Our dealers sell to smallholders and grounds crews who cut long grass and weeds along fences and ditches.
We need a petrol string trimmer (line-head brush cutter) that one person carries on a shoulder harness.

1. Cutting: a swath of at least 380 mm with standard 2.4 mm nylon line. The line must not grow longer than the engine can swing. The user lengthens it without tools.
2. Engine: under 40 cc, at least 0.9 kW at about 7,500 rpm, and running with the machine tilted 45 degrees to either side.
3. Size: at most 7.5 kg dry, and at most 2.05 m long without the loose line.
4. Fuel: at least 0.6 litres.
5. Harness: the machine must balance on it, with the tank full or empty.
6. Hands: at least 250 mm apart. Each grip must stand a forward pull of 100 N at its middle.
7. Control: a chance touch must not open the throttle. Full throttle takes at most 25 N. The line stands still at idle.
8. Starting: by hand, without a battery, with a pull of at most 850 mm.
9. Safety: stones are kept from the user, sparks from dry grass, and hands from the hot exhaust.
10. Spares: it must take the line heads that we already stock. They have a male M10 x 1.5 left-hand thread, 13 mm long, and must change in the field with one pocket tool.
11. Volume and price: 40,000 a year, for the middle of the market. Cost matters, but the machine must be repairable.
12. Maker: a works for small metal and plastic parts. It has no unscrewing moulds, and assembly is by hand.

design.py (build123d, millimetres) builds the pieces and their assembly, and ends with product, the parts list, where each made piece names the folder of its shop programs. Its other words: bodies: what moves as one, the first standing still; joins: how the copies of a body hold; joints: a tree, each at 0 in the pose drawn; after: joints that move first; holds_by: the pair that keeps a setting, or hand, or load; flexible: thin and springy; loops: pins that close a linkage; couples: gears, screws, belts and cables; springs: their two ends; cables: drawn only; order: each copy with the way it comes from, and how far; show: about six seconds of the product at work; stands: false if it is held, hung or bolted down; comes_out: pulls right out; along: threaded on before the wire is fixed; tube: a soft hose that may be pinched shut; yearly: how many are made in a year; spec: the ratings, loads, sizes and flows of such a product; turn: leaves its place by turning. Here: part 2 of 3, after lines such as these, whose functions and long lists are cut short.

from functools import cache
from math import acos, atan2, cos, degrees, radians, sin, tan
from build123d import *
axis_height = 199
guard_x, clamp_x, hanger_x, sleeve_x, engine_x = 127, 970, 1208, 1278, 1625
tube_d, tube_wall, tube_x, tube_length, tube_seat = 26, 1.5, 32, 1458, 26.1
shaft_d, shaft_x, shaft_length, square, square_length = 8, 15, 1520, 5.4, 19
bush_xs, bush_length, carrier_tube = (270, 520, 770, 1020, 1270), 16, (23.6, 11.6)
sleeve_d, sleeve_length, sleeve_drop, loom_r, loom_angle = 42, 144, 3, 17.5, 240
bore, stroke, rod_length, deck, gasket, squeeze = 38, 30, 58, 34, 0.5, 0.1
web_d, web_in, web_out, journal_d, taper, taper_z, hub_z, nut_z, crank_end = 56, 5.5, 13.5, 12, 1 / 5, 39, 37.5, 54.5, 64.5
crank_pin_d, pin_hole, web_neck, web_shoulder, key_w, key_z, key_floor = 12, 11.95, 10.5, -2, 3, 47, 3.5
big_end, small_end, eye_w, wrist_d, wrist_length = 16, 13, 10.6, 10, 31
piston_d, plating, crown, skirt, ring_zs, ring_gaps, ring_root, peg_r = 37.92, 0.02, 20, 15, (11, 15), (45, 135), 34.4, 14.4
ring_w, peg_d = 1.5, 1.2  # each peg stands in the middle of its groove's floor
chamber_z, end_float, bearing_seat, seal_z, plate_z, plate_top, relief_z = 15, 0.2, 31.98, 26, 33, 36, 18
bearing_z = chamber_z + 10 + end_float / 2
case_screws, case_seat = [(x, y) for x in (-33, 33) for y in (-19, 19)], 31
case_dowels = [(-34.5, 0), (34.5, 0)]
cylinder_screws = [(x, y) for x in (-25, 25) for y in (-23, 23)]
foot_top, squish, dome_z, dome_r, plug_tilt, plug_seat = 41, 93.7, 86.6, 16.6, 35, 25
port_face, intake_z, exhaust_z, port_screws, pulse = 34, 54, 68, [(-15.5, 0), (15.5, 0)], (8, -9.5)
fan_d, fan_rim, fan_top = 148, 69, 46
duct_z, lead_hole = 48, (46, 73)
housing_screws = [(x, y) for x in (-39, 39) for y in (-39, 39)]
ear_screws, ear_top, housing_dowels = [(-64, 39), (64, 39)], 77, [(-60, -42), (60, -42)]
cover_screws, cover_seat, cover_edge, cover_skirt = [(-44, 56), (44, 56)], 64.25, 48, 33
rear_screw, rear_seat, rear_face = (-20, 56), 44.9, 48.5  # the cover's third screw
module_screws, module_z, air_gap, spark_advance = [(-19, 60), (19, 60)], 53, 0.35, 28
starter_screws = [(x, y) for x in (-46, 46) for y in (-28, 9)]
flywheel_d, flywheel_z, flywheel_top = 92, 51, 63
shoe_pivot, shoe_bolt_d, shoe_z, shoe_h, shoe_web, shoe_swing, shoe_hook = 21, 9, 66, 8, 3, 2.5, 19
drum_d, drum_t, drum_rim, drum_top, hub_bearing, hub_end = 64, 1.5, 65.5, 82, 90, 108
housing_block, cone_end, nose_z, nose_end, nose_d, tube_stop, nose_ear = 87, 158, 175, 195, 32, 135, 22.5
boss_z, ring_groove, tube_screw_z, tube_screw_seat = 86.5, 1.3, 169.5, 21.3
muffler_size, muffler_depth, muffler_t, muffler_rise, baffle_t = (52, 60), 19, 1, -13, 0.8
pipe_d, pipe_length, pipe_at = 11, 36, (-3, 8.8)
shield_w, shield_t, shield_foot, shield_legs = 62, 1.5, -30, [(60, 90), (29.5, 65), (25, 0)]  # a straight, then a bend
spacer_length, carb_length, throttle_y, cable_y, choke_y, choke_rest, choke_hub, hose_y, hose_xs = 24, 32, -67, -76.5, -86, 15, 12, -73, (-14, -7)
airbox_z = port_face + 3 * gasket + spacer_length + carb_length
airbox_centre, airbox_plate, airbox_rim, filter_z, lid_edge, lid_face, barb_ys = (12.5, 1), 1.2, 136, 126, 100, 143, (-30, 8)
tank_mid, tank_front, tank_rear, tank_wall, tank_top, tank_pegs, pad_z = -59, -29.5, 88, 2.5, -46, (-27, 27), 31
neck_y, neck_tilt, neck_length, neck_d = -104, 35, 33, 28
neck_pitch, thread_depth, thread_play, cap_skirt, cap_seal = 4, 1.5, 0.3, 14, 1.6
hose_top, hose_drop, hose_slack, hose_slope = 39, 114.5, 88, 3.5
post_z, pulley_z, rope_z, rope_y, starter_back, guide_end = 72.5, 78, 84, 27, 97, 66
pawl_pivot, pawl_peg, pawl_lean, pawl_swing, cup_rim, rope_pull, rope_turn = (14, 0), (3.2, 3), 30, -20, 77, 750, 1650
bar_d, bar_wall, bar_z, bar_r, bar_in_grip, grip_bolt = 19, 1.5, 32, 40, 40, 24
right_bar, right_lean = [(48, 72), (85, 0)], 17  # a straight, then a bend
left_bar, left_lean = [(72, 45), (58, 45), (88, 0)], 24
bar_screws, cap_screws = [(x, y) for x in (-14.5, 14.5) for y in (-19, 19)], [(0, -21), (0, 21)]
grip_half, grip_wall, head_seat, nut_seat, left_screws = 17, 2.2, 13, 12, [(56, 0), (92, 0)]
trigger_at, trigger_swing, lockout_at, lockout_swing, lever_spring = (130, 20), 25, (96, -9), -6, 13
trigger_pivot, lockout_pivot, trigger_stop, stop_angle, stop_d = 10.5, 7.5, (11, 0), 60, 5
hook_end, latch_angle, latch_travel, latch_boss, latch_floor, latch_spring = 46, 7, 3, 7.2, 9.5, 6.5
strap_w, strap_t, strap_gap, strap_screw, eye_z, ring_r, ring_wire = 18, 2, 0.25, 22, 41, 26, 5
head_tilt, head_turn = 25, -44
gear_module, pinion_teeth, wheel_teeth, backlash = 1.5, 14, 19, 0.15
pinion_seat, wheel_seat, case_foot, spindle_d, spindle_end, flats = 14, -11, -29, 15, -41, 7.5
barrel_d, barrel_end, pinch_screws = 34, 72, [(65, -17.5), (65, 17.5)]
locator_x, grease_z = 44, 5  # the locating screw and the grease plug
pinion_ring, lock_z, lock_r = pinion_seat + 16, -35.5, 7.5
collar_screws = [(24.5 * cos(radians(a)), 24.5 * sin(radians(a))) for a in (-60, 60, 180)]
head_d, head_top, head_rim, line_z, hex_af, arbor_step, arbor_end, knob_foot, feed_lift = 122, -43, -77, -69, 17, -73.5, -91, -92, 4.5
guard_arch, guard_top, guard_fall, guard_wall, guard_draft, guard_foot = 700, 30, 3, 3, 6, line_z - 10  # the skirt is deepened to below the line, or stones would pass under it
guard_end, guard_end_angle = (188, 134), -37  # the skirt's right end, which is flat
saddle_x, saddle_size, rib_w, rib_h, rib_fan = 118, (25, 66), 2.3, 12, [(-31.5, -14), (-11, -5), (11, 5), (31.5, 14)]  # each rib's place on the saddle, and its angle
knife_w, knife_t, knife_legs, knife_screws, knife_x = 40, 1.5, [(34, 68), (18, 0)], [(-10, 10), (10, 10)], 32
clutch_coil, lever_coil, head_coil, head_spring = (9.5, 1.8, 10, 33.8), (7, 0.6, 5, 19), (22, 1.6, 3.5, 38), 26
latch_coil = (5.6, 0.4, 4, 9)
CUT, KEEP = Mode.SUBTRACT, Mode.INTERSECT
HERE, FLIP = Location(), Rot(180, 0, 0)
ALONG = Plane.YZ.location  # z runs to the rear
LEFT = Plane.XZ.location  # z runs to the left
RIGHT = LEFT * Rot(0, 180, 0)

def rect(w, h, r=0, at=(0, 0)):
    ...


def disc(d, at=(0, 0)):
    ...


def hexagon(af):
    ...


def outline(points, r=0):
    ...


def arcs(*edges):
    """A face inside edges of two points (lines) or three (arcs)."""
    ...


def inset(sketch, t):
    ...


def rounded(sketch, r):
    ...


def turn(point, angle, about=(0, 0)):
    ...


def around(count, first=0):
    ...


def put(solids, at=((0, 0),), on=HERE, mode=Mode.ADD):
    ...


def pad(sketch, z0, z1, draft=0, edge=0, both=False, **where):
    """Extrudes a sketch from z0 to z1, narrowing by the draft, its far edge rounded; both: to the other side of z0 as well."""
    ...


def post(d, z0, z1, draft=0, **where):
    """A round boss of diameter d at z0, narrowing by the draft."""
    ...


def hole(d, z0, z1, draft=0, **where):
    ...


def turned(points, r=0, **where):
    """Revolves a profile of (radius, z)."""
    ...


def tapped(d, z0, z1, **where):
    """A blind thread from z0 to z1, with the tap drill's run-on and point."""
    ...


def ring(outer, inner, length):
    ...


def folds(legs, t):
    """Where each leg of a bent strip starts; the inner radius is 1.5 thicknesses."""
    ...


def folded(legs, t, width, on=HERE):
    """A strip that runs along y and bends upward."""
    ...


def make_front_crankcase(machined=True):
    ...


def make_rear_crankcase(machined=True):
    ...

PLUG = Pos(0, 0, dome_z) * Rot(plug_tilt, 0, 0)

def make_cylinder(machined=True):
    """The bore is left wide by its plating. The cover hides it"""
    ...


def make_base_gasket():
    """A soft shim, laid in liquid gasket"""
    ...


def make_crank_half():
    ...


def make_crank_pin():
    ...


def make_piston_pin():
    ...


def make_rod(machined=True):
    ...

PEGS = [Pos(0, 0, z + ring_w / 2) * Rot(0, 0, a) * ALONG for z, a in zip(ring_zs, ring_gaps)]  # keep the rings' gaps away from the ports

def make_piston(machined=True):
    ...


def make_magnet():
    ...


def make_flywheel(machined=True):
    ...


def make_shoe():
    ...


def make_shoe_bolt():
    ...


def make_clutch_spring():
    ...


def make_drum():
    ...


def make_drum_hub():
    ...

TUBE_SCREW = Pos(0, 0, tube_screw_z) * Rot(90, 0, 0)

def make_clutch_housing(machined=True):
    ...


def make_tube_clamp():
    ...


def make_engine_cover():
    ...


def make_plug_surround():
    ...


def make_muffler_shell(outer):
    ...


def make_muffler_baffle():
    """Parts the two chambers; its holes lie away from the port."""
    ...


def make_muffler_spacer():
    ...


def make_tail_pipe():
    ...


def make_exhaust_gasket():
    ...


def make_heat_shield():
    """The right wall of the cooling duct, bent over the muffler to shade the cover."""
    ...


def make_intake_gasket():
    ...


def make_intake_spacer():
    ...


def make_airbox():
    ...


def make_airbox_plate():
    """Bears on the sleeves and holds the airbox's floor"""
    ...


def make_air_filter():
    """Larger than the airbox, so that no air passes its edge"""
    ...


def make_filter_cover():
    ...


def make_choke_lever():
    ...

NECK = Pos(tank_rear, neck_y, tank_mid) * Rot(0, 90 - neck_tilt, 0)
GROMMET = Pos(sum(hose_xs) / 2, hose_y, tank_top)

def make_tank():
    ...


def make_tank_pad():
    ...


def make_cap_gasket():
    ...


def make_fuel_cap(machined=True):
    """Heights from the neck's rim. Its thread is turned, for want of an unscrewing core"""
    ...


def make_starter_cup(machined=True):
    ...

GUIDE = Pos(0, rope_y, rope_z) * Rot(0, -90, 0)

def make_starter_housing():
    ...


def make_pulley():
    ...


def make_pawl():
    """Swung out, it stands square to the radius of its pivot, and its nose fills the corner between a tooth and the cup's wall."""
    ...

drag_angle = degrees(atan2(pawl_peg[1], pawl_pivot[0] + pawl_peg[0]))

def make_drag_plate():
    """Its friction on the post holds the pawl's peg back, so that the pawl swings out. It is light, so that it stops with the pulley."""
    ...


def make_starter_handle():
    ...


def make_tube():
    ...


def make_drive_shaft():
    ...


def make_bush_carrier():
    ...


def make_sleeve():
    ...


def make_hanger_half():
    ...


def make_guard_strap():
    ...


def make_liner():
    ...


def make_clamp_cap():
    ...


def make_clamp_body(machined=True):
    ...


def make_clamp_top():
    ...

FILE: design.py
def bar_path(legs):
    """The centre line's edges, and the place of the grip's foot."""
    at, path = Pos(1, 0, 0), []
    for straight, angle in legs:
        path.append(at * Edge.make_line((0, 0, 0), (straight, 0, 0)))
        at *= Pos(straight, 0, 0)
        if angle:
            path.append(at * Edge.make_three_point_arc(*[turn((0, -bar_r), angle * k / 2, (0, bar_r)) for k in range(3)]))
            at *= Pos(*turn((0, -bar_r), angle, (0, bar_r))) * Rot(0, 0, angle)
    return path, at * Pos(-bar_in_grip, 0, 0)

def make_bar(legs):
    path, foot = bar_path(legs)
    with BuildPart() as p:
        with BuildSketch(Plane.YZ.offset(1)):
            Circle(bar_d / 2)
            Circle(bar_d / 2 - bar_wall, mode=CUT)
        sweep(path=Wire(path))
        hole(5.2, -12, 12, at=[(grip_bolt, 0)], on=foot * LEFT)
    return p.part


# Grips: x runs up the bar, y forward

throttle_outline = outline([(2, -17), (102, -18), (122, -25), (150, -25), (158, 38), (126, 43), (112, 17), (2, 17)], 11.5)
left_outline = outline([(2, -17), (112, -16), (112, 18), (2, 17)], 11.5)
switch_at, switch_travel, sheath_x = (132, -25), 4, 110
latch_at, latch_head = turn((-5.05, -23.5), latch_angle, trigger_at), latch_floor + latch_spring  # behind the trigger's arm at part throttle


def grip_body(throttle, t):
    with BuildPart() as p:
        pad(inset(throttle_outline if throttle else left_outline, t), 0, grip_half - t, 1.5, 10.5 - t)
        pad(rect(16 - 2 * t, 43 - 2 * t, 5 - t, (8, -2.5)), 0, grip_half + 2 - t, 1.5, 4.4 - t)
        if not throttle:
            pad(rect(15 - 2 * t, 44 - 2 * t, 6 - t, (107.5, 3)), 0, grip_half + 2 - t, 1.5, 5.4 - t)
    return p.part


def grip_room(throttle):
    screws = [trigger_at, lockout_at] if throttle else left_screws
    with BuildPart() as p:
        add(grip_body(throttle, grip_wall))
        pad(rect(2.2, 50, 0, (bar_in_grip - 4, 0)), grip_half, 0, 0.6, mode=CUT)
        hole(13.5, grip_half, 0, 1, at=[(grip_bolt, 0)])
        hole(11.5, grip_half, 3.2 if throttle else 0, 1, at=screws)
        if throttle:
            hole(13.2, grip_half, 3.2, 1, at=[trigger_at])
            hole(trigger_pivot, 4, 0, at=[trigger_at])
            hole(lockout_pivot, 4, 0, at=[lockout_at])
            pad(rect(6, 4.5, 0, (8, 0)), grip_half, 3.2, 1, at=[Pos(*trigger_at) * Rot(0, 0, stop_angle)], mode=CUT)
            stops = [turn(trigger_stop, stop_angle, trigger_at), turn((22, 4), 0, lockout_at), turn((-40, -2), lockout_swing, lockout_at)]
            hole(6, grip_half, 3.2, 1, at=stops)
            hole(stop_d, 4, 0, at=stops[:1])
            hole(4, 4, 0, at=stops[1:])
            pad(rect(4, 11, 0, (trigger_at[0] + lever_spring + 3.5, trigger_at[1] - 11)), grip_half, 0, 0.6, mode=CUT)  # spring seats
            pad(rect(11, 4, 0, (lockout_at[0] - 26, lockout_at[1] + lever_spring - 3.5)), grip_half, 0, 0.6, mode=CUT)
            pad(rect(2.5, 7, 0, (sheath_x, 2)), grip_half, 0, 0.6, mode=CUT)  # stops the cable's sheath
    return p.part


TRIGGER_SPRING = Pos(trigger_at[0] + 3, trigger_at[1] - 11) * Rot(0, 90, 0)
LOCKOUT_SPRING = Pos(lockout_at[0] - 26, lockout_at[1] - 4) * Rot(-90, 0, 0)


def grip_openings(throttle):
    with BuildPart() as p:
        post(bar_d, -1, bar_in_grip + 1, on=ALONG)
        if throttle:
            pad(outline([(99, 13), (114, 13), (123, 27), (128, 36), (122, 45), (99, 30)]), 0, 6.4, 1)  # for the trigger
            pad(rect(48, 9, 0, (lockout_at[0] - 28, -17.5)), 0, 6.4, 1)  # for the lockout
            pad(rect(13.3, 8, 0, switch_at), 0, 4.1, 1)
            pad(rect(bar_in_grip, 7, 0, (bar_in_grip / 2 - 1, -11.5)), 0, 2.5, 1)  # grips the loom
    return p.part


def make_grip_shell(throttle, heads):
    """heads: the shell that takes the screws' heads; the other is its mirror image and takes their threads."""
    screws = [trigger_at, lockout_at] if throttle else left_screws
    with BuildPart() as p:
        add(grip_body(throttle, 0))
        add(grip_room(throttle), mode=CUT)
        add(grip_openings(throttle), mode=CUT)
        hole(5.5, 0, grip_half, at=[(grip_bolt, 0)])
        if heads:
            hole(10.2, grip_half, head_seat, 1, at=[(grip_bolt, 0)])
            hole(7.5, grip_half, 7, 1, at=screws)
            hole(3.8, 0, 7, at=screws)
        else:
            pad(hexagon(8.3), grip_half, nut_seat, 1, at=[(grip_bolt, 0)], mode=CUT)
            hole(2.9, 0, grip_half - 3.5, 0.6, at=screws)
        if throttle:
            hole(7.4, 0, lever_spring, on=TRIGGER_SPRING)
            hole(7.4, 0, lever_spring, on=LOCKOUT_SPRING)
            hole(2, sheath_x - 3, sheath_x + 3, at=[(1, 0)], on=ALONG)
        if throttle and heads:
            post(11.5, grip_half - 1, latch_boss, 1, at=[latch_at])
            hole(7.5, grip_half, latch_head - latch_travel, 1, at=[latch_at])
            hole(6.2, latch_head, latch_floor, 1, at=[latch_at])
            hole(4.3, latch_floor, latch_boss, at=[latch_at])
    return p.part if heads else p.part.mirror()


def make_lever_spring():
    return ring(lever_coil[0], lever_coil[0] - 2 * lever_coil[1], lever_spring)


def make_latch_button():
    """Pressed in, it holds part throttle for starting: the trigger's arm pinches it until the next squeeze."""
    with BuildPart() as p:
        post(4, 3.4, latch_head)
        pad(disc(7), latch_head, grip_half + 2.5, edge=1)
        pad(disc(5) - disc(3.2), latch_boss - 0.65, latch_boss, mode=CUT)  # for a DIN 6799 clip
    return p.part


def make_latch_spring():
    return ring(latch_coil[0], latch_coil[0] - 2 * latch_coil[1], latch_spring)


def make_trigger():
    blade = outline([(3, 5), (-12, 11), (-22, 17), (-29, 23), (-32, 20), (-25, 11), (-14, 3), (-3, -5)], 1.5)
    with BuildPart() as p:
        pad(blade + disc(16) + disc(15, turn(trigger_stop, stop_angle - trigger_swing / 2)) + rect(6, 26, 0, (0, -13)), 0, 3, both=True)
        pad(outline([(-15, 12.8), (-22, 17), (-29, 23), (-31.5, 20.5), (-24, 14), (-17, 10)], 0.8), 0, 6, 1, both=True)
        pad(rect(5, 4.5, 0, (4, -11)), 0, 1.5, both=True)  # the spring's peg
        hole(trigger_pivot + 0.3, -3, 3)
        hole(2.5, -3, 3, at=[(0, -19)])  # the cable's nipple
        pad(rect(4, 1.6, 0, (-2, -19)), 0, 3, mode=CUT)
        with BuildSketch():
            SlotArc(Edge.make_three_point_arc(*[turn(trigger_stop, stop_angle - trigger_swing * k / 2) for k in range(3)]), stop_d + 0.3)
        extrude(amount=3, both=True, mode=CUT)
    return p.part


def make_lockout():
    """Its hook lies over the trigger's arm until the palm presses the paddle, and is so long that the arm never gets behind it."""
    lever = outline([(0, 2), (37.9, 2), (37.4, 5.5), (hook_end, 5.5), (hook_end, -2.5), (0, -2.5), (-14, -10.5), (-48, -14.5), (-50, -4), (-12, -4)])
    with BuildPart() as p:
        pad(lever + disc(12), 0, 3, both=True)
        pad(outline([(-14, -10.5), (-48, -14.5), (-48.5, -11.5), (-14, -7.5)], 0.8), 0, 6, 1, both=True)
        pad(rect(4.5, 5, 0, (-26, -3)), 0, 1.5, both=True)  # the spring's peg
        hole(lockout_pivot + 0.3, -3, 3)
    return p.part


# Gearhead

shaft_angle = 90 + head_tilt
pinion_cone = degrees(atan2(sin(radians(shaft_angle)), wheel_teeth / pinion_teeth + cos(radians(shaft_angle))))
cone_distance = gear_module * pinion_teeth / 2 / sin(radians(pinion_cone))
SPINDLE = Rot(0, head_tilt, 0)
GREASE = SPINDLE * Pos(0, 0, grease_z) * Rot(0, -90, 0)


def bevel_teeth(teeth, cone, web, back):
    """A straight bevel gear below its apex; the flanks are the involute on the back cone, and all run to the apex."""
    m, pitch_r = gear_module, cone_distance * tan(radians(cone))
    at_cone = lambda along, up: turn((up, -along), cone)
    tip, toe = at_cone(cone_distance, m), at_cone(cone_distance * 0.68, m * 0.68)
    inner = at_cone(cone_distance * 0.68, -1.25 * m * 0.68)
    turned([(0, -web), (inner[0] - 0.3, -web), inner, toe, tip, (tip[0] + 0.1, -back), (0, -back)])
    involute = lambda r: tan(a := acos(min(pitch_r * cos(radians(20)) / r, 1))) - a
    flank = lambda r: turn((r, 0), degrees((1.5708 * m + backlash / 2) / 2 / pitch_r + involute(r) - involute(pitch_r)), (-pitch_r, 0))
    low, high = pitch_r - min(0.6 * m, 0.06 * pitch_r), pitch_r + 1.3 * m
    side = [(-1.25 * m, flank(low)[1] - 0.25), flank(low), flank((low + high) / 2), flank(high)]

    def gap(k):
        a, b = ([(k * x, s * k * y) for x, y in side] for s in (1, -1))
        return arcs(a[:2], a[1:], [a[3], b[3]], b[:0:-1], b[1::-1], [b[0], a[0]]).face().outer_wire()

    put([Solid.make_loft([Rot(0, -cone, 0) * Pos(0, 0, -cone_distance * k) * gap(k) for k in (0.6, 1.25)], True)],
        at=around(teeth), mode=CUT)


def make_pinion(grind=0):
    with BuildPart() as p:
        bevel_teeth(pinion_teeth, pinion_cone, 8.3, 13)
        post(14, -13, -pinion_seat)
        post(10.01 + 2 * grind, -pinion_seat, -33)
        pad(rect(square + 0.3, square + 0.3, 0.15), -33, -8, 0.3, mode=CUT)
    return p.part


def make_wheel(grind=0):
    with BuildPart() as p:
        bevel_teeth(wheel_teeth, shaft_angle - pinion_cone, 5, 9)
        post(19, -9, wheel_seat - grind)
        pad(disc(10.05) & rect(12, flats + 0.05), wheel_seat - 1, -4, mode=CUT)
    return p.part


def spindle_profile(grind=0):
    r = spindle_d / 2 + 0.005 + grind
    return [(0, spindle_end), (13, spindle_end), (13, lock_z + 2), (10, lock_z + 2), (10, case_foot), (r, case_foot),
            (r, wheel_seat - 0.6), (r - 0.4, wheel_seat - 0.2), (5, wheel_seat - 0.2), (5, -5.2), (0, -5.2)]


def make_spindle():
    with BuildPart() as p:
        turned(spindle_profile())
        pad(rect(14, 3), wheel_seat - 0.2, -5, at=[(0, s * (flats + 3) / 2) for s in (-1, 1)], mode=CUT)
        pad(rect(10, 5, 2.49, (lock_r + 5, 0)), spindle_end, lock_z + 2.5, mode=CUT)  # a 4 mm rod locks it here to change the head
        tapped(10, spindle_end, spindle_end + 16)  # M10 x 1.5 left-hand, for the arbor of this maker's line head
        hole(5, -5, spindle_end + 20)
    return p.part


def gear_room(stock):
    with BuildPart() as p:
        r = 16 - stock
        turned([(0, case_foot - 12), (r, case_foot - 12), (r, wheel_seat - stock), (15.2 - stock, wheel_seat - stock), (15.2 - stock, -2), (14.4, -2), (12.5, 21), (0, 21)], on=SPINDLE)
        post(24.4 - 2 * stock, 4, pinion_seat + stock, on=ALONG)
        post(tube_d - 2 * stock, pinion_seat + stock, barrel_end + 12, on=ALONG)  # seats two 6000 bearings
    return p.part


def gear_case_body():
    """The outside as cast, with stock on its foot."""
    with BuildPart() as p:
        turned([(0, case_foot - 2), (30, case_foot - 2), (29.7, case_foot + 7), (21.2, case_foot + 9), (16.6, 22.5), (13.6, 26), (0, 26)], on=SPINDLE)
        post(barrel_d, 0, barrel_end + 1, on=ALONG)
        pad(rect(12.6, 19, 2, (pinch_screws[0][0], 0)), 0, 23.5, 1.5, 3, both=True, on=LEFT)
        ends = [turn(a, -head_tilt) for a in ((-40, case_foot - 1), (40, case_foot - 1), (13, 25), (-40, 25))]
        pad(outline([*ends[:2], (barrel_end, -40), (barrel_end, 25), *ends[2:]]), 0, 31, 1, both=True, on=LEFT, mode=KEEP)  # draft on the end faces
        post(12, 0, 19.5, at=[(locator_x, 0)])
        post(12, 0, 21.5, on=GREASE)
        for side in (LEFT, RIGHT * Rot(0, 0, 180)):
            pad(rect(40, 3.6, 1.7, (barrel_end - 8, 0)), 24, 10, 2, on=side, mode=CUT)
    return p.part


def make_gear_case():
    with BuildPart() as p:
        add(gear_case_body())
        add(gear_room(0), mode=CUT)
        hole(27.2, pinion_ring, pinion_ring + ring_groove, on=ALONG)  # for a DIN 472 circlip, which takes the pinion's thrust
        hole(tube_seat, pinion_ring + ring_groove, barrel_end + 1, on=ALONG)
        hole(64, case_foot, case_foot - 3, on=SPINDLE)
        hole(5, case_foot, case_foot + 10, at=collar_screws, on=SPINDLE)
        hole(5, 10, 20, at=[(locator_x, 0)])
        hole(6, 10, 22, on=GREASE)
        hole(5, -11, 0, at=pinch_screws)
        hole(5.5, 0, 11, at=pinch_screws)
        hole(9, 8.5, 20, at=pinch_screws)
    return p.part


collar_rim = spindle_end + 2  # clears a wide head with a flat top
collar_outside = [(32, case_foot), (42, collar_rim + 1.5), (42, collar_rim)]


def collar_notch():
    """For the rod that locks the spindle"""
    with BuildPart() as p:
        pad(rect(5.5, 20, 0, (0, 38)), collar_rim, lock_z + 2.5, 2)
    return p.part


def make_collar(machined=True):
    z = case_foot
    with BuildPart() as p:
        turned([(0, z), *collar_outside, (39.5, collar_rim), (31, z - 2.5), (0, z - 2.5)])
        hole(28.3, z - 2.5, z, 3)
        add(collar_notch(), mode=CUT)
        hole(5.8, z - 2.5, z, 3, at=collar_screws)
        pad(rect(10, 10, 1.5, (0, 19.5)), z - 2, collar_rim, 2)  # guides the locking rod, close to the spindle
        if machined:
            hole(4.2, 13, 26, at=[(0, lock_z)], on=RIGHT)
    return p.part


# Line head

head_hub = spindle_end - 10.5


def make_arbor():
    with BuildPart() as p:
        post(10, arbor_step, spindle_end + 13)
        pad(hexagon(hex_af), spindle_end, spindle_end - 8)
        pad(disc(11) - disc(9), spindle_end, spindle_end + 1.5, mode=CUT)  # the thread's run-out
        pad(disc(11) - disc(9.6), head_hub, head_hub - 1.1, mode=CUT)  # a DIN 471 circlip holds the housing up while line is fed
        post(8, arbor_step, arbor_end)
    return p.part


EYELETS = [Pos(0, 0, line_z) * a * Rot(0, 90, 0) for a in around(2)]
eyelet_r = head_d / 2 - 3


def make_head_housing():
    r, top = head_d / 2, head_top
    with BuildPart() as p:
        turned([(0, top), (40, top), (50, top - 5), (57, top - 12), (r - 0.3, top - 19), (r, head_rim), (r - 2.5, head_rim), (r - 2.8, top - 19.5),
                (55, top - 13.5), (48.6, top - 7.1), (39.4, top - 2.5), (0, top - 2.5)])
        post(25, top - 2, head_hub, 1)
        pad(rect(14, 2.4, 0, (19, 0)), top - 2, top - 6, 1, at=around(6))  # lock the carrier
        pad(hexagon(hex_af + 0.25), top, spindle_end - 8, 0.6, mode=CUT)
        hole(10.2, top, top - 10)
        hole(8, r - 5, r + 1, at=EYELETS)
    return p.part


eyelet_profile = [(2.5, -1.2), (5.5, -1.2), (5.5, 0), (4.045, 0), (4.045, 5), (2.5, 5), (2, 4.5), (2, -0.7)]


def make_eyelet():
    with BuildPart() as p:
        turned(eyelet_profile)
    return p.part


def make_carrier():
    floor, top = head_rim + 0.5, head_top - 2.5
    with BuildPart() as p:
        turned([(19, floor), (57.5, floor), (57.5, floor - 1), (60, floor - 1), (59.5, floor - 9), (57.5, floor - 12), (56, floor - 12), (55.7, floor - 2.5), (19, floor - 2.5)])
        post(40.6, floor - 2.5, top, 0.6)
        pad(rect(4, 3.4, 0, (20.5, 0)), floor, floor + 15, 1, at=around(6, 30))  # drive the spool
        hole(35.5, floor - 2.5, floor + 13, 1)
        hole(35, top, floor + 15.5, 1)
        hole(10.3, floor + 12.5, floor + 16.5)
        pad(rect(8, 3, 0, (19, 0)), top, top - 3.8, 1, at=around(6), mode=CUT)
    return p.part


def make_spool():
    floor = head_rim + 0.5
    with BuildPart() as p:
        turned([(19, floor), (52, floor), (52, floor + 1.8), (25, floor + 2.3), (25, floor + 12.7), (52, floor + 13.2), (52, floor + 15), (23.5, floor + 15), (23, head_top - 6.5), (19, head_top - 6.5)])
        hole(41.1, floor, head_top - 6, 0.55)
        pad(rect(5, 3.9, 0, (20.4, 0)), floor, floor + 15, 1, at=around(6, 30), mode=CUT)
        hole(2.8, -26, 26, at=[(0, floor + 7.5)], on=ALONG)  # anchor the line
    return p.part


def make_head_spring():
    return ring(head_coil[0], head_coil[0] - 2 * head_coil[1], head_spring)

def make_knob(machined=True):
    rim = head_rim - 2 - feed_lift
    with BuildPart() as p:
        pad(disc(52), rim, knob_foot, 3, 3)
        hole(47, rim, knob_foot + 2.5, 3)
        post(16, knob_foot + 2, arbor_step, 1)
        pad(rect(3, 3, 1, (26, 0)), rim, knob_foot + 4, 2, at=around(12))
        hole(8, arbor_step, knob_foot) if machined else hole(6.6, arbor_step, knob_foot, 0.6)  # M8 left-hand
    return p.part


# Guard, in the spindle's frame: its skirt stands outside the line's circle, and ends below the line

skirt_start = turn((54, 0), guard_end_angle, guard_end)
guard_front = [(260, -188), (224, -219), (186, -74), (95, -49), (79, -3), (96, 54), guard_end, skirt_start]
guard_plan = arcs([skirt_start, (299, -30), guard_front[0]], *zip(guard_front, guard_front[1:]))
LEVEL = SPINDLE.inverse()
DECK = Pos(0, 45, guard_top) * Rot(0, guard_fall, 0) * Pos(0, 0, -guard_arch) * ALONG
SKIRT = Pos(*guard_end, guard_foot) * Rot(0, 0, guard_end_angle) * Pos(0, -guard_wall) * Rot(guard_draft, 0, 0)
# At the long left tip the knife would leave a circle of 600; at the right end it leaves one of 430
KNIFE_FOOT = SKIRT * Pos(knife_x, 0, knife_w / 2 + 1) * LEFT * Rot(0, 0, 90)
KNIFE = KNIFE_FOOT * folds(knife_legs, knife_t)[1].inverse()
guard_screws = [(guard_x, y) for y in (-strap_screw, strap_screw)]

def guard_body(t):
    with BuildPart() as p:
        pad(inset(rounded(guard_plan, 16), t), guard_foot, guard_top + 5, guard_draft)
        post(2 * (guard_arch - t), 0, 350, on=DECK, mode=KEEP)
        pad(rect(saddle_size[0] - 2 * t, saddle_size[1] - 2 * t, 5 - t, (saddle_x, 0)), 15, 70, 2)  # saddle; its walls hold the nuts
        pad(rect(600, 600), -strap_gap - 1.5 * t, 40, on=LEVEL * Pos(guard_x, 0), mode=CUT)
        with BuildPart(mode=CUT):
            post(tube_d + 2 * t, 100, 160, on=LEVEL * ALONG)
            post(2 * (guard_arch - t), 0, 350, on=DECK, mode=CUT)
    return p.part


def guard_openings():
    """The front is open under its lip."""
    with BuildPart() as p:
        post(2 * (guard_arch - 9), 0, 350, on=DECK)
        pad(outline([(60, -192), (235, -192), (225, -60), (175, 90), (198, 150), (60, 150)]), guard_foot - 1, guard_top, 1, mode=KEEP)
    return p.part


def guard_ribs():
    """Under the deck, a frame carries the saddle's walls on down, and ribs fan out from it to the skirt"""
    frame = rect(*saddle_size, 5, (saddle_x, 0))
    with BuildPart() as p:
        pad(rect(200, rib_w, 0, (100, 0)), guard_top, -20, 0.5, at=[Pos(saddle_x + 9, y) * Rot(0, 0, a) for y, a in rib_fan])
        pad(frame, guard_top, -20, 0.5)
        pad(inset(frame, guard_wall - 0.2), -20, guard_top, 0.5, mode=CUT)
        post(2 * (guard_arch - guard_wall - rib_h), 0, 350, on=DECK, mode=CUT)
        add(guard_body(guard_wall / 2), mode=KEEP)
    return p.part


def make_guard(machined=True):
    with BuildPart() as p:
        add(guard_body(0))
        add(guard_body(guard_wall), mode=CUT)
        add(guard_openings(), mode=CUT)
        add(guard_ribs())
        if machined:
            hole(5.5, 0, -6, at=guard_screws, on=LEVEL)
            hole(4.5, -guard_wall - 1, 1, at=knife_screws, on=KNIFE_FOOT)
    return p.part


def make_knife():
    """Its blade stands in from the skirt, with the edge toward the coming line."""
    with BuildPart() as p:
        folded(knife_legs, knife_t, knife_w)
        hole(4.5, 0, knife_t, at=knife_screws, on=folds(knife_legs, knife_t)[1])
        pad(outline([(0, 0), (0, 2), (2 / tan(radians(25)), 2)]), -knife_w, knife_w, on=ALONG, mode=CUT)
    return p.part


# Bought parts

@cache
def cap_screw(d, length):
    with BuildPart() as p:
        r = {4: 3.5, 5: 4.25, 6: 5}[d]
        turned([(0, -length), (d / 2 - 0.6, -length), (d / 2, 0.6 - length), (d / 2, 0), (r, 0), (r, d - 0.5), (r - 0.4, d), (0, d)])
        pad(hexagon(d - 1), d, 0.45 * d, mode=CUT)
    return p.part


@cache
def pan_screw(d, length, tip=0.6):
    with BuildPart() as p:
        r, h = 0.95 * d, 0.74 * d
        turned([(0, -length), (max(d / 2 - tip, 0.35), -length), (d / 2, tip - length), (d / 2, 0), (r, 0), (r, 0.45 * h), (0.6 * r, h), (0, h)])
        pad(rect(d, d / 5) + rect(d / 5, d), h, 0.4 * h, mode=CUT)
    return p.part


@cache
def nut(d, locking=False):
    af, h, insert = {3: (5.5, 2.4, 1.6), 4: (7, 3.2, 1.8), 5: (8, 4.7, 1.5), 8: (13, 6.8, 2.4)}[d]
    with BuildPart() as p:
        pad(hexagon(af), 0, h)
        if locking:
            post(af - 0.5, h, h + insert, 18)
        hole(d, 0, h + insert)
    return p.part


def plate_nut():
    with BuildPart() as p:
        pad(rect(12, 12, 1), 0, 4)
        hole(5, 0, 4)
    return p.part


def inner_ring(d, outer, w):
    return ring(d + 0.32 * (outer - d), d, w)


def outer_ring(d, outer, w):
    return ring(outer, d + 0.32 * (outer - d) + 0.6, w)


def open_ring(outer, inner, h, gap):
    with BuildPart() as p:
        pad(disc(outer) - disc(inner) - rect(outer, gap, 0, (outer / 2, 0)), 0, h)
    return p.part


def piston_ring():
    with BuildPart() as p:
        add(open_ring(bore + 2 * plating, ring_root + 0.4, 1.45, 0.3))
        pad(rect(2, peg_d + 0.3, 0, (peg_r + 3.1, 0)), 0, 1.45, mode=CUT)  # its ends are notched for the peg
    return p.part


def lip_seal():
    with BuildPart() as p:
        turned([(6, 1), (6, 3), (7, 7), (11.15, 7), (11.15, 0), (9.5, 0), (9.5, 5.5), (8, 5.5), (7.5, 1)])
    return p.part


def shaft_key():
    with BuildPart() as p:
        pad(rect(key_w, 10, key_w / 2 - 0.01, (0, -key_z)), key_floor, key_floor + key_w, on=Rot(-90, 0, 0))
    return p.part


def ignition_module():
    with BuildPart() as p:
        core = rect(50, 12, 5, (0, 60)) + [rect(6, 16, 0, (x, 50)) for x in (-9, 9)]
        pad(core - disc(flywheel_d + 2 * air_gap), module_z, module_z + 5)
        pad(rect(26, 36, 5, (0, 76)), 42, 62)
        pad(rect(8, 5, 0, (16, 84)), 50, 51)  # the stop wire's tab
        hole(5.5, module_z, module_z + 5, at=module_screws)
    return p.part


def spark_plug():
    with BuildPart() as p:
        turned([(0, -11), (1, -11), (1, -9.5), (7, -9.5), (7, 0), (9.5, 0), (9.5, 5), (5.2, 12), (5.2, 32), (3, 33), (3, 40), (0, 40)])
        pad(hexagon(19), 5, 11)
    return p.part


def plug_boot():
    with BuildPart() as p:
        pad(disc(16), 20, 48, edge=4)
        post(12, 0, 20, 4, at=[(0, 41)], on=LEFT)
        turned([(0, 20), (5, 20), (5, 32), (3, 33), (3, 40), (0, 40)], mode=CUT)
    return p.part


def carburettor():
    near = -port_face - 2 * gasket - spacer_length
    with BuildPart() as p:
        pad(rect(42, 28, 3, (0, intake_z)), -near, carb_length - near, on=LEFT)
        pad(rect(26, 9, 2, (0, -77)), intake_z + 14, intake_z + 18)  # pump cover
        pad(rect(3, 14, 0, (-19, -74)), intake_z + 14, intake_z + 24)  # cable stop
        pad(hexagon(6), -20, -24, at=[(cable_y, intake_z + 20)], on=ALONG)  # cable adjuster
        hole(2, -17, -24, at=[(cable_y, intake_z + 20)], on=ALONG)
        pad(disc(15, (9, hose_y)), intake_z - 14, intake_z - 28, edge=6)  # primer
        post(3.4, intake_z - 14, intake_z - 22, at=[(x, hose_y) for x in hose_xs])
        post(5, -21, -25, at=[(y, intake_z - 8) for y in (-70, -78)], on=ALONG)  # mixture needles
        hole(13, -near, carb_length - near, at=[(0, intake_z)], on=LEFT)
        hole(5.5, -near, carb_length - near, at=port_screws, on=LEFT * Pos(0, intake_z))
        hole(3, -near, 3 - near, at=[pulse], on=LEFT * Pos(0, intake_z))  # the pump's pulse port
        for d, y in ((4.1, throttle_y), (5.1, choke_y)):
            hole(d, intake_z - 14, intake_z + 14, at=[(0, y)])
    return p.part


def throttle_valve():
    with BuildPart() as p:
        post(4, -12, 20)
        post(12.7, -0.4, 0.4, on=LEFT)
        pad(rect(7, 16, 3, (0, -4.5)), 18.5, 20)
    return p.part


def choke_valve():
    with BuildPart() as p:
        post(5, choke_hub, intake_z + 12)
        pad(disc(5) & rect(6, 3.5), 0, choke_hub)
        post(3, -5, 0)
        post(12.7, -0.4, 0.4, on=Pos(0, 0, intake_z) * Rot(0, 0, -choke_rest) * ALONG)
    return p.part


def grommet():
    with BuildPart() as p:
        turned([(0, 3), (10, 3), (10, 0), (8.5, 0), (8.5, -tank_wall), (9.3, -tank_wall), (7.5, -6), (0, -6)])
        hole(5.2, -6, 3, at=[(x - sum(hose_xs) / 2, 0) for x in hose_xs])
    return p.part


def tank_vent():
    with BuildPart() as p:
        turned([(0.5, 5), (4, 5), (4, 3), (2.6, 3), (2.6, 0), (3, 0), (1.5, -5), (0.5, -5)])
    return p.part


def fuel_filter():
    with BuildPart() as p:
        post(9, 0, -15)
        post(3.4, 0, 6)
    return p.part


def pickup_hose():
    """Long and slack, so that the filter rolls to the tank's lowest place"""
    with BuildPart() as p:
        with BuildLine(Plane.XZ):
            FilletPolyline((0, 0), (0, -hose_drop), turn((hose_slack, 0), -hose_slope, (0, -hose_drop)), radius=20)
        with BuildSketch():
            add(disc(5.5) - disc(3))
        sweep()
    return p.part


def spark_screen():
    r = pipe_d / 2 - 0.9
    with BuildPart() as p:
        turned([(r - 0.25, -55), (r, -55), (r, 0), (r + 1, 0), (r + 1, 0.5), (r - 0.25, 0.5)])
    return p.part


def lead_grommet():
    with BuildPart() as p:
        turned([(4, -1.5), (7.5, -1.5), (7.5, 0), (6, 0), (6, 3), (7, 3), (6, 4.5), (4, 4.5)])
    return p.part


def e_clip():
    with BuildPart() as p:
        pad(disc(7) - disc(3.2) - rect(5, 2.7, 0, (2.5, 0)), 0, 0.6)
    return p.part


def rewind_spring():
    with BuildPart() as p:
        with BuildSketch():
            with BuildLine():
                Line((6.9, 0), (10.5, 0))
                for k in range(28):
                    CenterArc((-0.625 * (k % 2 == 0), 0), 10.5 + 0.625 * (k + 1), -180 * k, -180)
                Line((28, 0), (31, 0))
            trace(line_width=0.4)
        extrude(amount=5.5)
    return p.part


def stop_switch():
    with BuildPart() as p:
        pad(rect(13, 8), -7, 0)
        pad(rect(16, 10, 1), 0, 1.5)
        pad(rect(16, 6), -3.3, -2.4)
        pad(rect(3 + switch_travel, 3), -2, 1.5, mode=CUT)
    return p.part


def stop_slider():
    with BuildPart() as p:
        pad(rect(6, 6, 1), 1.5, 5, edge=0.9)
        pad(rect(3, 2.8), -1.9, 1.5)
    return p.part


def band():
    with BuildPart() as p:
        pad(disc(tube_d + 2.4) + disc(9, turn((tube_d / 2 + 3, 0), loom_angle - 60)), 0, 7)
        pad(disc(tube_d) + disc(6.4, turn((tube_d / 2 + 3, 0), loom_angle - 60)), 0, 7, mode=CUT)
    return p.part


# Where the pieces stand

TUBE = Pos(0, 0, axis_height)
ENGINE = TUBE * Pos(engine_x, 0, 0)
REAR = ENGINE * ALONG
FRONT = REAR * Rot(0, 180, 0)
ENDS = FRONT, REAR
PISTON = ENGINE * Pos(0, 0, stroke / 2 + rod_length)
INTAKE = ENGINE * LEFT * Pos(0, intake_z)
EXHAUST = ENGINE * RIGHT * Pos(0, exhaust_z)
SHIELD = EXHAUST * Pos(0, 0, port_face + gasket)
BAFFLE = SHIELD * Pos(0, muffler_rise, shield_t + gasket + muffler_depth)
MUFFLER = BAFFLE * Pos(0, 0, baffle_t)
PIPE = MUFFLER * Pos(2 - muffler_size[0] / 2, *pipe_at) * Rot(0, -90, 0)
CHOKE = ENGINE * Pos(0, choke_y, 0) * Rot(0, 0, choke_rest)
FILLER = ENGINE * NECK * Pos(0, 0, neck_length)
HOSE = ENGINE * Pos(hose_xs[0], hose_y, hose_top) * Rot(0, 0, 54)
FILTER = HOSE * Pos(0, 0, -hose_drop) * Rot(0, hose_slope - 90, 0) * Pos(0, 0, -hose_slack)
HANDLE = REAR * GUIDE * Pos(0, 0, guide_end) * Rot(0, 0, -45)
NOSE = FRONT * Pos(0, 0, (nose_z + nose_end) / 2) * Rot(-90, 0, 0)
HANGER = TUBE * Pos(hanger_x, 0, 0) * LEFT * Rot(0, 0, 90)
CLAMP = TUBE * Pos(clamp_x, 0, 0)
RIGHT_BAR = CLAMP * Pos(0, 0, bar_z) * Rot(0, -right_lean, 0) * ALONG
LEFT_BAR = CLAMP * Pos(0, 0, bar_z) * Rot(0, -left_lean, 0) * ALONG * Rot(0, 180, 0)
THROTTLE = RIGHT_BAR * bar_path(right_bar)[1] * Rot(-90, 0, 0)
GRIP = LEFT_BAR * bar_path(left_bar)[1] * Rot(90, 0, 0)
SWITCH = THROTTLE * Pos(*switch_at) * LEFT
LATCH = THROTTLE * Pos(*latch_at)
GEARS = TUBE * SPINDLE
HEAD = GEARS * Rot(0, 0, head_turn)
GUARD = TUBE * Pos(guard_x, 0, 0)

if __name__ == "__main__":
    bearing_in, bearing_out = inner_ring(12, 32, 10), outer_ring(12, 32, 10)
    assembly = Compound(children=[
        TUBE * ALONG * Pos(0, 0, tube_x) * make_tube(),  # Tube-1
        FRONT * make_front_crankcase(),  # Front crankcase-1
        REAR * make_rear_crankcase(),  # Rear crankcase-1
        *[FRONT * Pos(*a, case_seat) * cap_screw(5, 40) for a in case_screws],  # Case screw
        *[REAR * Pos(*a, -5) * pin for pin in [Solid.make_cylinder(2, 10)] for a in case_dowels],  # Dowel
        *[FRONT * Pos(*a, fan_rim - 5) * pin for pin in [Solid.make_cylinder(2, 10)] for a in housing_dowels],  # Dowel
        *[end * Pos(0, 0, bearing_z - 10) * bearing_out for end in ENDS],  # Main bearing outer
        *[end * Pos(0, 0, bearing_z - 10) * bearing_in for end in ENDS],  # Main bearing inner
        *[end * Pos(0, 0, seal_z + 1) * seal for seal in [lip_seal()] for end in ENDS],  # Crank seal
        *[end * half for half in [make_crank_half()] for end in ENDS],  # Crank half
        REAR * Pos(0, stroke / 2) * make_crank_pin(),  # Crank pin-1
        REAR * Pos(0, stroke / 2, -5) * ring(big_end - 0.02, crank_pin_d + 0.02, 10),  # Big end cage-1
        REAR * Pos(0, stroke / 2) * make_rod(),  # Rod-1
        PISTON * ALONG * Pos(0, 0, -5) * ring(small_end - 0.02, wrist_d + 0.02, 10),  # Small end cage-1
        PISTON * make_piston(),  # Piston-1
        PISTON * ALONG * make_piston_pin(),  # Piston pin-1
        *[PISTON * ALONG * side * Pos(0, 0, wrist_length / 2 + 0.15) * open_ring(wrist_d + 1.2, wrist_d - 0.6, 0.9, 3) for side in (HERE, FLIP)],  # Pin clip
        *[PISTON * Pos(0, 0, z + 0.03) * Rot(0, 0, a) * piston_ring() for z, a in zip(ring_zs, ring_gaps)],  # Piston ring
        *[PISTON * a * Pos(0, 0, peg_r) * Solid.make_cylinder(peg_d / 2, 4) for a in PEGS],  # Ring peg
        ENGINE * Pos(0, 0, deck) * make_base_gasket(),  # Base gasket-1
        ENGINE * make_cylinder(),  # Cylinder-1
        *[ENGINE * Pos(*a, foot_top - 0.5) * cap_screw(5, 16) for a in cylinder_screws],  # Cylinder screw
        ENGINE * PLUG * Pos(0, 0, plug_seat) * spark_plug(),  # Spark plug-1
        ENGINE * PLUG * Pos(0, 0, plug_seat) * plug_boot(),  # Plug boot-1
        *[end * shaft_key() for end in ENDS],  # Key
        FRONT * make_flywheel(),  # Flywheel-1
        FRONT * make_magnet(),  # Magnet-1
        *[end * Pos(0, 0, nut_z) * ring(16, 8.4, 1.6) for end in ENDS],  # Crank washer
        *[end * Pos(0, 0, nut_z + 1.6) * nut(8) for end in ENDS],  # Crank nut
        FRONT * ignition_module(),  # Ignition module-1
        *[FRONT * Pos(*a, module_z + 5) * cap_screw(5, 16) for a in module_screws],  # Module screw
        FRONT * Pos(*lead_hole, plate_z) * lead_grommet(),  # Lead grommet-1
        *[FRONT * a * Pos(0, 0, shoe_z + 0.2) * shoe for shoe in [make_shoe()] for a in around(2)],  # Clutch shoe
        *[FRONT * a * Pos(shoe_pivot, 0, shoe_z) * make_shoe_bolt() for a in around(2)],  # Shoe bolt
        FRONT * Pos(0, shoe_hook, shoe_z + 0.2 + shoe_h / 2) * LEFT * make_clutch_spring(),  # Clutch spring-1
        FRONT * make_drum(),  # Clutch drum-1
        FRONT * make_drum_hub(),  # Drum hub-1
        FRONT * Pos(0, 0, hub_bearing) * bearing_out,  # Drum bearing outer-1
        FRONT * Pos(0, 0, hub_bearing) * bearing_in,  # Drum bearing inner-1
        FRONT * Pos(0, 0, hub_bearing + 10.05) * open_ring(15.5, 11.5, 1, 3),  # Circlip-1
        FRONT * Pos(0, 0, hub_bearing - 1.25) * open_ring(33.7, 28.5, 1.2, 6),  # Housing circlip-1
        FRONT * make_clutch_housing(),  # Clutch housing-1
        *[FRONT * Pos(*a, housing_block) * cap_screw(5, 30) for a in housing_screws],  # Housing screw
        *[FRONT * Pos(*a, ear_top) * cap_screw(5, 20) for a in ear_screws],  # Ear screw
        FRONT * TUBE_SCREW * Pos(0, 0, tube_screw_seat) * pan_screw(5, 10),  # Tube screw-1
        *[NOSE * side * half for half in [make_tube_clamp()] for side in (HERE, FLIP)],  # Tube clamp
        *[NOSE * Pos(x, 0, 9) * cap_screw(5, 25) for x in (-nose_ear, nose_ear)],  # Tube clamp screw
        *[NOSE * Pos(x, 0, -9) * FLIP * nut(5, True) for x in (-nose_ear, nose_ear)],  # Tube clamp nut
        ENGINE * make_engine_cover(),  # Engine cover-1
        ENGINE * make_plug_surround(),  # Plug surround-1
        *[FRONT * Pos(*a, fan_rim) * pan_screw(5, 16) for a in cover_screws],  # Cover screw
        REAR * Pos(*rear_screw, rear_face) * pan_screw(5, 12),  # Rear cover screw-1
        *[SHIELD * Pos(0, 0, z) * make_exhaust_gasket() for z in (-gasket, shield_t)],  # Exhaust gasket
        SHIELD * make_heat_shield(),  # Heat shield-1
        BAFFLE * Rot(0, 180, 0) * make_muffler_shell(False),  # Inner muffler shell-1
        BAFFLE * make_muffler_baffle(),  # Muffler baffle-1
        MUFFLER * make_muffler_shell(True),  # Outer muffler shell-1
        PIPE * make_tail_pipe(),  # Tail pipe-1
        PIPE * Pos(0, 0, pipe_length) * spark_screen(),  # Spark screen-1
        *[BAFFLE * Pos(x, -muffler_rise, muffler_t - muffler_depth) * make_muffler_spacer() for x, _ in port_screws],  # Muffler spacer
        *[MUFFLER * Pos(x, -muffler_rise, muffler_depth) * ring(9, 5.3, 1) for x, _ in port_screws],  # Lock washer
        *[MUFFLER * Pos(x, -muffler_rise, muffler_depth + 1) * cap_screw(5, 50) for x, _ in port_screws],  # Muffler screw
        *[INTAKE * Pos(0, 0, z - squeeze / 2) * make_intake_gasket() for z in (port_face, port_face + gasket + spacer_length, airbox_z - gasket)],  # Intake gasket
        INTAKE * Pos(0, 0, port_face + gasket) * make_intake_spacer(),  # Intake spacer-1
        ENGINE * carburettor(),  # Carburettor-1
        ENGINE * Pos(0, throttle_y, intake_z) * throttle_valve(),  # Throttle valve-1
        CHOKE * choke_valve(),  # Choke valve-1
        CHOKE * make_choke_lever(),  # Choke lever-1
        CHOKE * FLIP * nut(3, True),  # Choke nut-1
        INTAKE * make_airbox(),  # Airbox-1
        *[INTAKE * Pos(*a, airbox_z) * ring(8.08, 5.5, 2.5) for a in port_screws],  # Airbox sleeve
        INTAKE * Pos(0, 0, airbox_z + 2.5) * make_airbox_plate(),  # Airbox plate-1

        *[INTAKE * Pos(*a, airbox_z + 2.5 + airbox_plate) * cap_screw(5, 70) for a in port_screws],  # Intake screw
        INTAKE * Pos(0, 0, filter_z) * make_air_filter(),  # Air filter-1
        INTAKE * make_filter_cover(),  # Filter cover-1
        ENGINE * make_tank(),  # Tank-1
        *[end * Pos(x, tank_mid, z) * tank_pad for tank_pad in [make_tank_pad()] for end, z in zip(ENDS, (pad_z, tank_rear + 1)) for x in tank_pegs],  # Tank pad
        FILLER * Pos(0, 0, cap_seal - 2) * make_cap_gasket(),  # Cap gasket-1
        FILLER * make_fuel_cap(),  # Fuel cap-1
        FILLER * Pos(0, 0, cap_seal) * tank_vent(),  # Tank vent-1
        ENGINE * GROMMET * grommet(),  # Grommet-1
        HOSE * pickup_hose(),  # Pickup hose-1

        ENGINE * Pos(hose_xs[1], hose_y, hose_top - 96) * ring(5.5, 3, 96),  # Return hose-1
        FILTER * fuel_filter(),  # Fuel filter-1
        REAR * make_starter_cup(),  # Starter cup-1
        REAR * make_starter_housing(),  # Starter housing-1
        *[REAR * Pos(*a, plate_top + 3) * pan_screw(5, 12) for a in starter_screws],  # Starter screw
        REAR * Pos(0, 0, 91.3) * rewind_spring(),  # Rewind spring-1
        REAR * make_pulley(),  # Pulley-1
        REAR * Pos(*pawl_pivot, post_z + 0.3) * make_pawl(),  # Pawl-1
        REAR * Pos(0, 0, post_z - 1) * Rot(0, 0, drag_angle) * make_drag_plate(),  # Drag plate-1
        REAR * Pos(0, 0, post_z - 1.8) * ring(16, 8.4, 0.9),  # Wave washer-1
        REAR * Pos(0, 0, post_z - 2.9) * ring(15, 5.3, 1.2),  # Pulley washer-1
        REAR * Pos(0, 0, post_z - 2.9) * FLIP * pan_screw(4.8, 16, 3),  # Pulley screw-1
        HANDLE * make_starter_handle(),  # Starter handle-1
        TUBE * ALONG * Pos(0, 0, shaft_x) * make_drive_shaft(),  # Drive shaft-1
        *[TUBE * ALONG * Pos(0, 0, x) * make_bush_carrier() for x in bush_xs],  # Bush carrier
        *[TUBE * ALONG * Pos(0, 0, x) * ring(12, shaft_d + 0.08, bush_length) for x in bush_xs],  # Bush
        TUBE * ALONG * Pos(0, 0, sleeve_x) * make_sleeve(),  # Sleeve-1
        TUBE * ALONG * Pos(0, 0, 1085) * band(),  # Cable band-1
        *[HANGER * side * half for half in [make_hanger_half()] for side in (HERE, FLIP)],  # Hanger half
        *[HANGER * Pos(x, 0, strap_gap + strap_t) * pan_screw(5, 12) for x in (-strap_screw, strap_screw)],  # Hanger screw
        *[HANGER * Pos(x, 0, -strap_gap - strap_t) * FLIP * nut(5, True) for x in (-strap_screw, strap_screw)],  # Hanger nut
        TUBE * Pos(hanger_x + ring_r, 0, eye_z) * Solid.make_torus(ring_r, ring_wire / 2),  # Harness ring-1
        *[CLAMP * side * liner for liner in [make_liner()] for side in (HERE, FLIP)],  # Clamp liner
        CLAMP * FLIP * make_clamp_cap(),  # Clamp cap-1
        CLAMP * make_clamp_body(),  # Clamp body-1
        CLAMP * Pos(0, 0, bar_z) * make_clamp_top(),  # Clamp top-1
        *[CLAMP * FLIP * Pos(*a, 9) * cap_screw(5, 20) for a in cap_screws],  # Cap screw
        *[CLAMP * Pos(*a, bar_z + 9) * cap_screw(5, 20) for a in bar_screws],  # Bar screw
        RIGHT_BAR * make_bar(right_bar),  # Right bar-1
        LEFT_BAR * make_bar(left_bar),  # Left bar-1
        THROTTLE * make_grip_shell(True, True),  # Inner throttle shell-1
        THROTTLE * make_grip_shell(True, False),  # Outer throttle shell-1
        GRIP * make_grip_shell(False, True),  # Outer grip shell-1
        GRIP * make_grip_shell(False, False),  # Inner grip shell-1
        *[grip * Pos(*a, 7) * pan_screw(3.5, 16, 2.8) for grip, spots in ((THROTTLE, (trigger_at, lockout_at)), (GRIP, left_screws)) for a in spots],  # Shell screw
        *[grip * Pos(grip_bolt, 0, head_seat) * pan_screw(5, 30) for grip in (THROTTLE, GRIP)],  # Grip screw
        *[grip * Pos(grip_bolt, 0, -nut_seat) * FLIP * nut(5) for grip in (THROTTLE, GRIP)],  # Grip nut
        THROTTLE * Pos(*trigger_at) * make_trigger(),  # Trigger-1
        THROTTLE * Pos(*lockout_at) * make_lockout(),  # Lockout-1
        *[THROTTLE * seat * make_lever_spring() for seat in (TRIGGER_SPRING, LOCKOUT_SPRING)],  # Lever spring
        LATCH * make_latch_button(),  # Latch button-1
        LATCH * Pos(0, 0, latch_floor) * make_latch_spring(),  # Latch spring-1
        LATCH * Pos(0, 0, latch_boss - 0.6) * e_clip(),  # Latch clip-1
        SWITCH * stop_switch(),  # Stop switch-1
        SWITCH * Pos(switch_travel / 2, 0) * stop_slider(),  # Stop slider-1
        TUBE * make_gear_case(),  # Gear case-1
        TUBE * Rot(0, -90, 0) * make_pinion(),  # Pinion-1
        TUBE * ALONG * Pos(0, 0, pinion_seat) * outer_ring(10, 26, 8),  # Front pinion bearing outer-1
        TUBE * ALONG * Pos(0, 0, pinion_seat) * inner_ring(10, 26, 8),  # Front pinion bearing inner-1
        TUBE * ALONG * Pos(0, 0, pinion_seat + 8) * outer_ring(10, 26, 8),  # Rear pinion bearing outer-1
        TUBE * ALONG * Pos(0, 0, pinion_seat + 8) * inner_ring(10, 26, 8),  # Rear pinion bearing inner-1
        TUBE * ALONG * Pos(0, 0, pinion_ring + 0.05) * open_ring(27.2, 22, 1.2, 5),  # Pinion circlip-1
        *[TUBE * Pos(*a, 8.5) * cap_screw(5, 20) for a in pinch_screws],  # Pinch screw
        TUBE * Pos(locator_x, 0, 19.5) * pan_screw(5, 8),  # Locating screw-1
        TUBE * GREASE * Pos(0, 0, 21.5) * cap_screw(6, 6),  # Grease plug-1
        GEARS * Rot(0, 0, 180) * make_wheel(),  # Bevel wheel-1
        GEARS * Pos(0, 0, -5) * ring(15, 5.3, 1.2),  # Wheel washer-1
        GEARS * Pos(0, 0, -3.8) * pan_screw(5, 10),  # Wheel screw-1
        GEARS * make_spindle(),  # Spindle-1
        GEARS * Pos(0, 0, case_foot) * outer_ring(15, 32, 9),  # Lower spindle bearing outer-1
        GEARS * Pos(0, 0, case_foot) * inner_ring(15, 32, 9),  # Lower spindle bearing inner-1
        GEARS * Pos(0, 0, case_foot + 9) * outer_ring(15, 32, 9),  # Upper spindle bearing outer-1
        GEARS * Pos(0, 0, case_foot + 9) * inner_ring(15, 32, 9),  # Upper spindle bearing inner-1
        GEARS * make_collar(),  # Collar-1
        *[GEARS * Pos(*a, case_foot - 2.5) * FLIP * pan_screw(5, 10) for a in collar_screws],  # Collar screw
        HEAD * make_arbor(),  # Arbor-1
        HEAD * make_head_housing(),  # Head housing-1
        HEAD * Pos(0, 0, head_hub - 1.05) * open_ring(13.6, 9.6, 1, 2.5),  # Arbor circlip-1
        *[HEAD * a * Pos(0, 0, eyelet_r) * make_eyelet() for a in EYELETS],  # Eyelet
        HEAD * make_carrier(),  # Spool carrier-1
        HEAD * make_spool(),  # Spool-1
        HEAD * Pos(0, 0, head_rim + 3) * ring(84, 50, 10),  # Line-1
        HEAD * Pos(0, 0, knob_foot + 2.5) * make_head_spring(),  # Head spring-1
        HEAD * make_knob(),  # Knob-1
        GEARS * make_guard(),  # Guard-1
        GUARD * Rot(0, 0, 90) * make_guard_strap(),  # Guard strap-1
        *[GUARD * Pos(0, y, strap_gap + strap_t) * cap_screw(5, 12) for y in (-strap_screw, strap_screw)],  # Guard screw
        *[GUARD * Pos(0, y, -strap_gap - 1.5 * guard_wall) * FLIP * plate_nut() for y in (-strap_screw, strap_screw)],  # Guard nut
        GEARS * KNIFE * make_knife(),  # Knife-1
        *[GEARS * KNIFE_FOOT * Pos(*a, -guard_wall) * FLIP * pan_screw(4, 12) for a in knife_screws],  # Knife screw
        *[GEARS * KNIFE_FOOT * Pos(*a, knife_t) * nut(4, True) for a in knife_screws],  # Knife nut
    ])


def spot(frame, *at):
    return [round(v, 3) for v in (frame * Pos(*at)).position]


def axis(frame, *way):
    return [round(v, 5) for v in (frame * Pos(*way or (0, 0, 1))).position - frame.position]


def copies(*names):
    """ "Pin*2" stands for Pin-1 and Pin-2, "Pin" for Pin-1."""
    return [c for n in names for c in ([n] if n[-1].isdigit() and "-" in n else [f"{n.split('*')[0]}-{k + 1}" for k in range(int((n + "*1").split("*")[1]))])]


def made(name, material, finish, **more):
    return {name: {"folder": name.lower().replace(" ", "_"), "material": material, "finish": finish, **more}}


def bought(name, what, finish="steel", **more):
    return {name: {"bought": what, "finish": finish, **more}}


def fit(way, travel, *names, **more):
    return {"put": [n for n in names if n[0] == "@"] or copies(*names), **({"from": way, "travel": travel} if way else {}), **more}


def first(*names):
    return fit(None, 0, *names)


def hinge(name, on, moves, frame, at=(0, 0, 0), **more):
    return {"name": name, "type": "hinge", "on": on, "moves": moves, "at": spot(frame, *at), "axis": axis(frame), **more}


def thread(male, d, pitch, frame, z0, z1):
    return [{"male": male, "d": d, "pitch": pitch, "from": spot(frame, 0, 0, z0), "to": spot(frame, 0, 0, z1)}]


def via(body, frame, at, way):
    return [body, spot(frame, *at), axis(frame, *way)]


CAST, NYLON, HARD, NBR = "aluminium A380", "PA6-GF30", "case-hardening steel 16MnCr5", "rubber NBR"
BLACK, WHITE, ALU = "black plastic", "#eeeeea plastic", "aluminium"
BACK, FORE, UP, DOWN, NEAR, FAR = [1, 0, 0], [-1, 0, 0], [0, 0, 1], [0, 0, -1], [0, -1, 0], [0, 1, 0]
GEAR_BEARINGS = {"Front pinion": 6000, "Rear pinion": "6000-2RS", "Lower spindle": "6002-2RS", "Upper spindle": 6002}  # the outer two keep the grease in
CARB = "diaphragm carburettor with primer, choke detent, cable adjuster and throttle return spring"
ABOVE, BELOW = axis(GEARS), axis(GEARS, 0, 0, -1)
loom_y, loom_z = turn((loom_r, 0), loom_angle)
loom = [via("frame", THROTTLE, (36, -12.3, 0), (-1, 0, -0.3)), via("frame", THROTTLE, (20, -12.3, 0), (-1, 0, 0)),
        via("frame", THROTTLE, (-15, -12.5, 0), (-1, 0, 0)), via("frame", CLAMP, (16, 52, 42), (0.6, -0.6, -0.5)),
        via("frame", CLAMP, (65, -2, 20), (0.8, -0.5, -0.3)), via("frame", TUBE, (1088, -16, 0), (1, 0, -0.05)), via("frame", TUBE, (hanger_x, -18, -7), (1, 0, -0.1)),
        via("frame", TUBE, (sleeve_x, loom_y, loom_z), BACK), via("frame", TUBE, (sleeve_x + sleeve_length - 8, loom_y, loom_z), BACK),
        via("frame", ENGINE, (-189, -10, -25), (1, 0, -0.5)), via("frame", ENGINE, (-95, -8, -70), (1, -0.15, -0.5)), via("frame", ENGINE, (-52, -38, -73), (0.4, -0.8, 0.4)),
        via("frame", ENGINE, (-42, -80, -22), (0, -0.3, 1)), via("frame", ENGINE, (-42, -78, 30), UP)]
over_fan = [via("frame", ENGINE, (-24, -62, 66), (0, 1, 0.6)), via("frame", FRONT, (lead_hole[0], lead_hole[1] + 2.8, plate_z + 1.5), UP)]
in_grip = [via("frame", THROTTLE, at, way) for at, way in (((86, -1.3, 5.5), (-1, -0.35, 0.4)), ((62, -11, 10), (-1, -0.25, -0.1)), ((42, -12.3, 3), (-1, 0, -0.75)))]
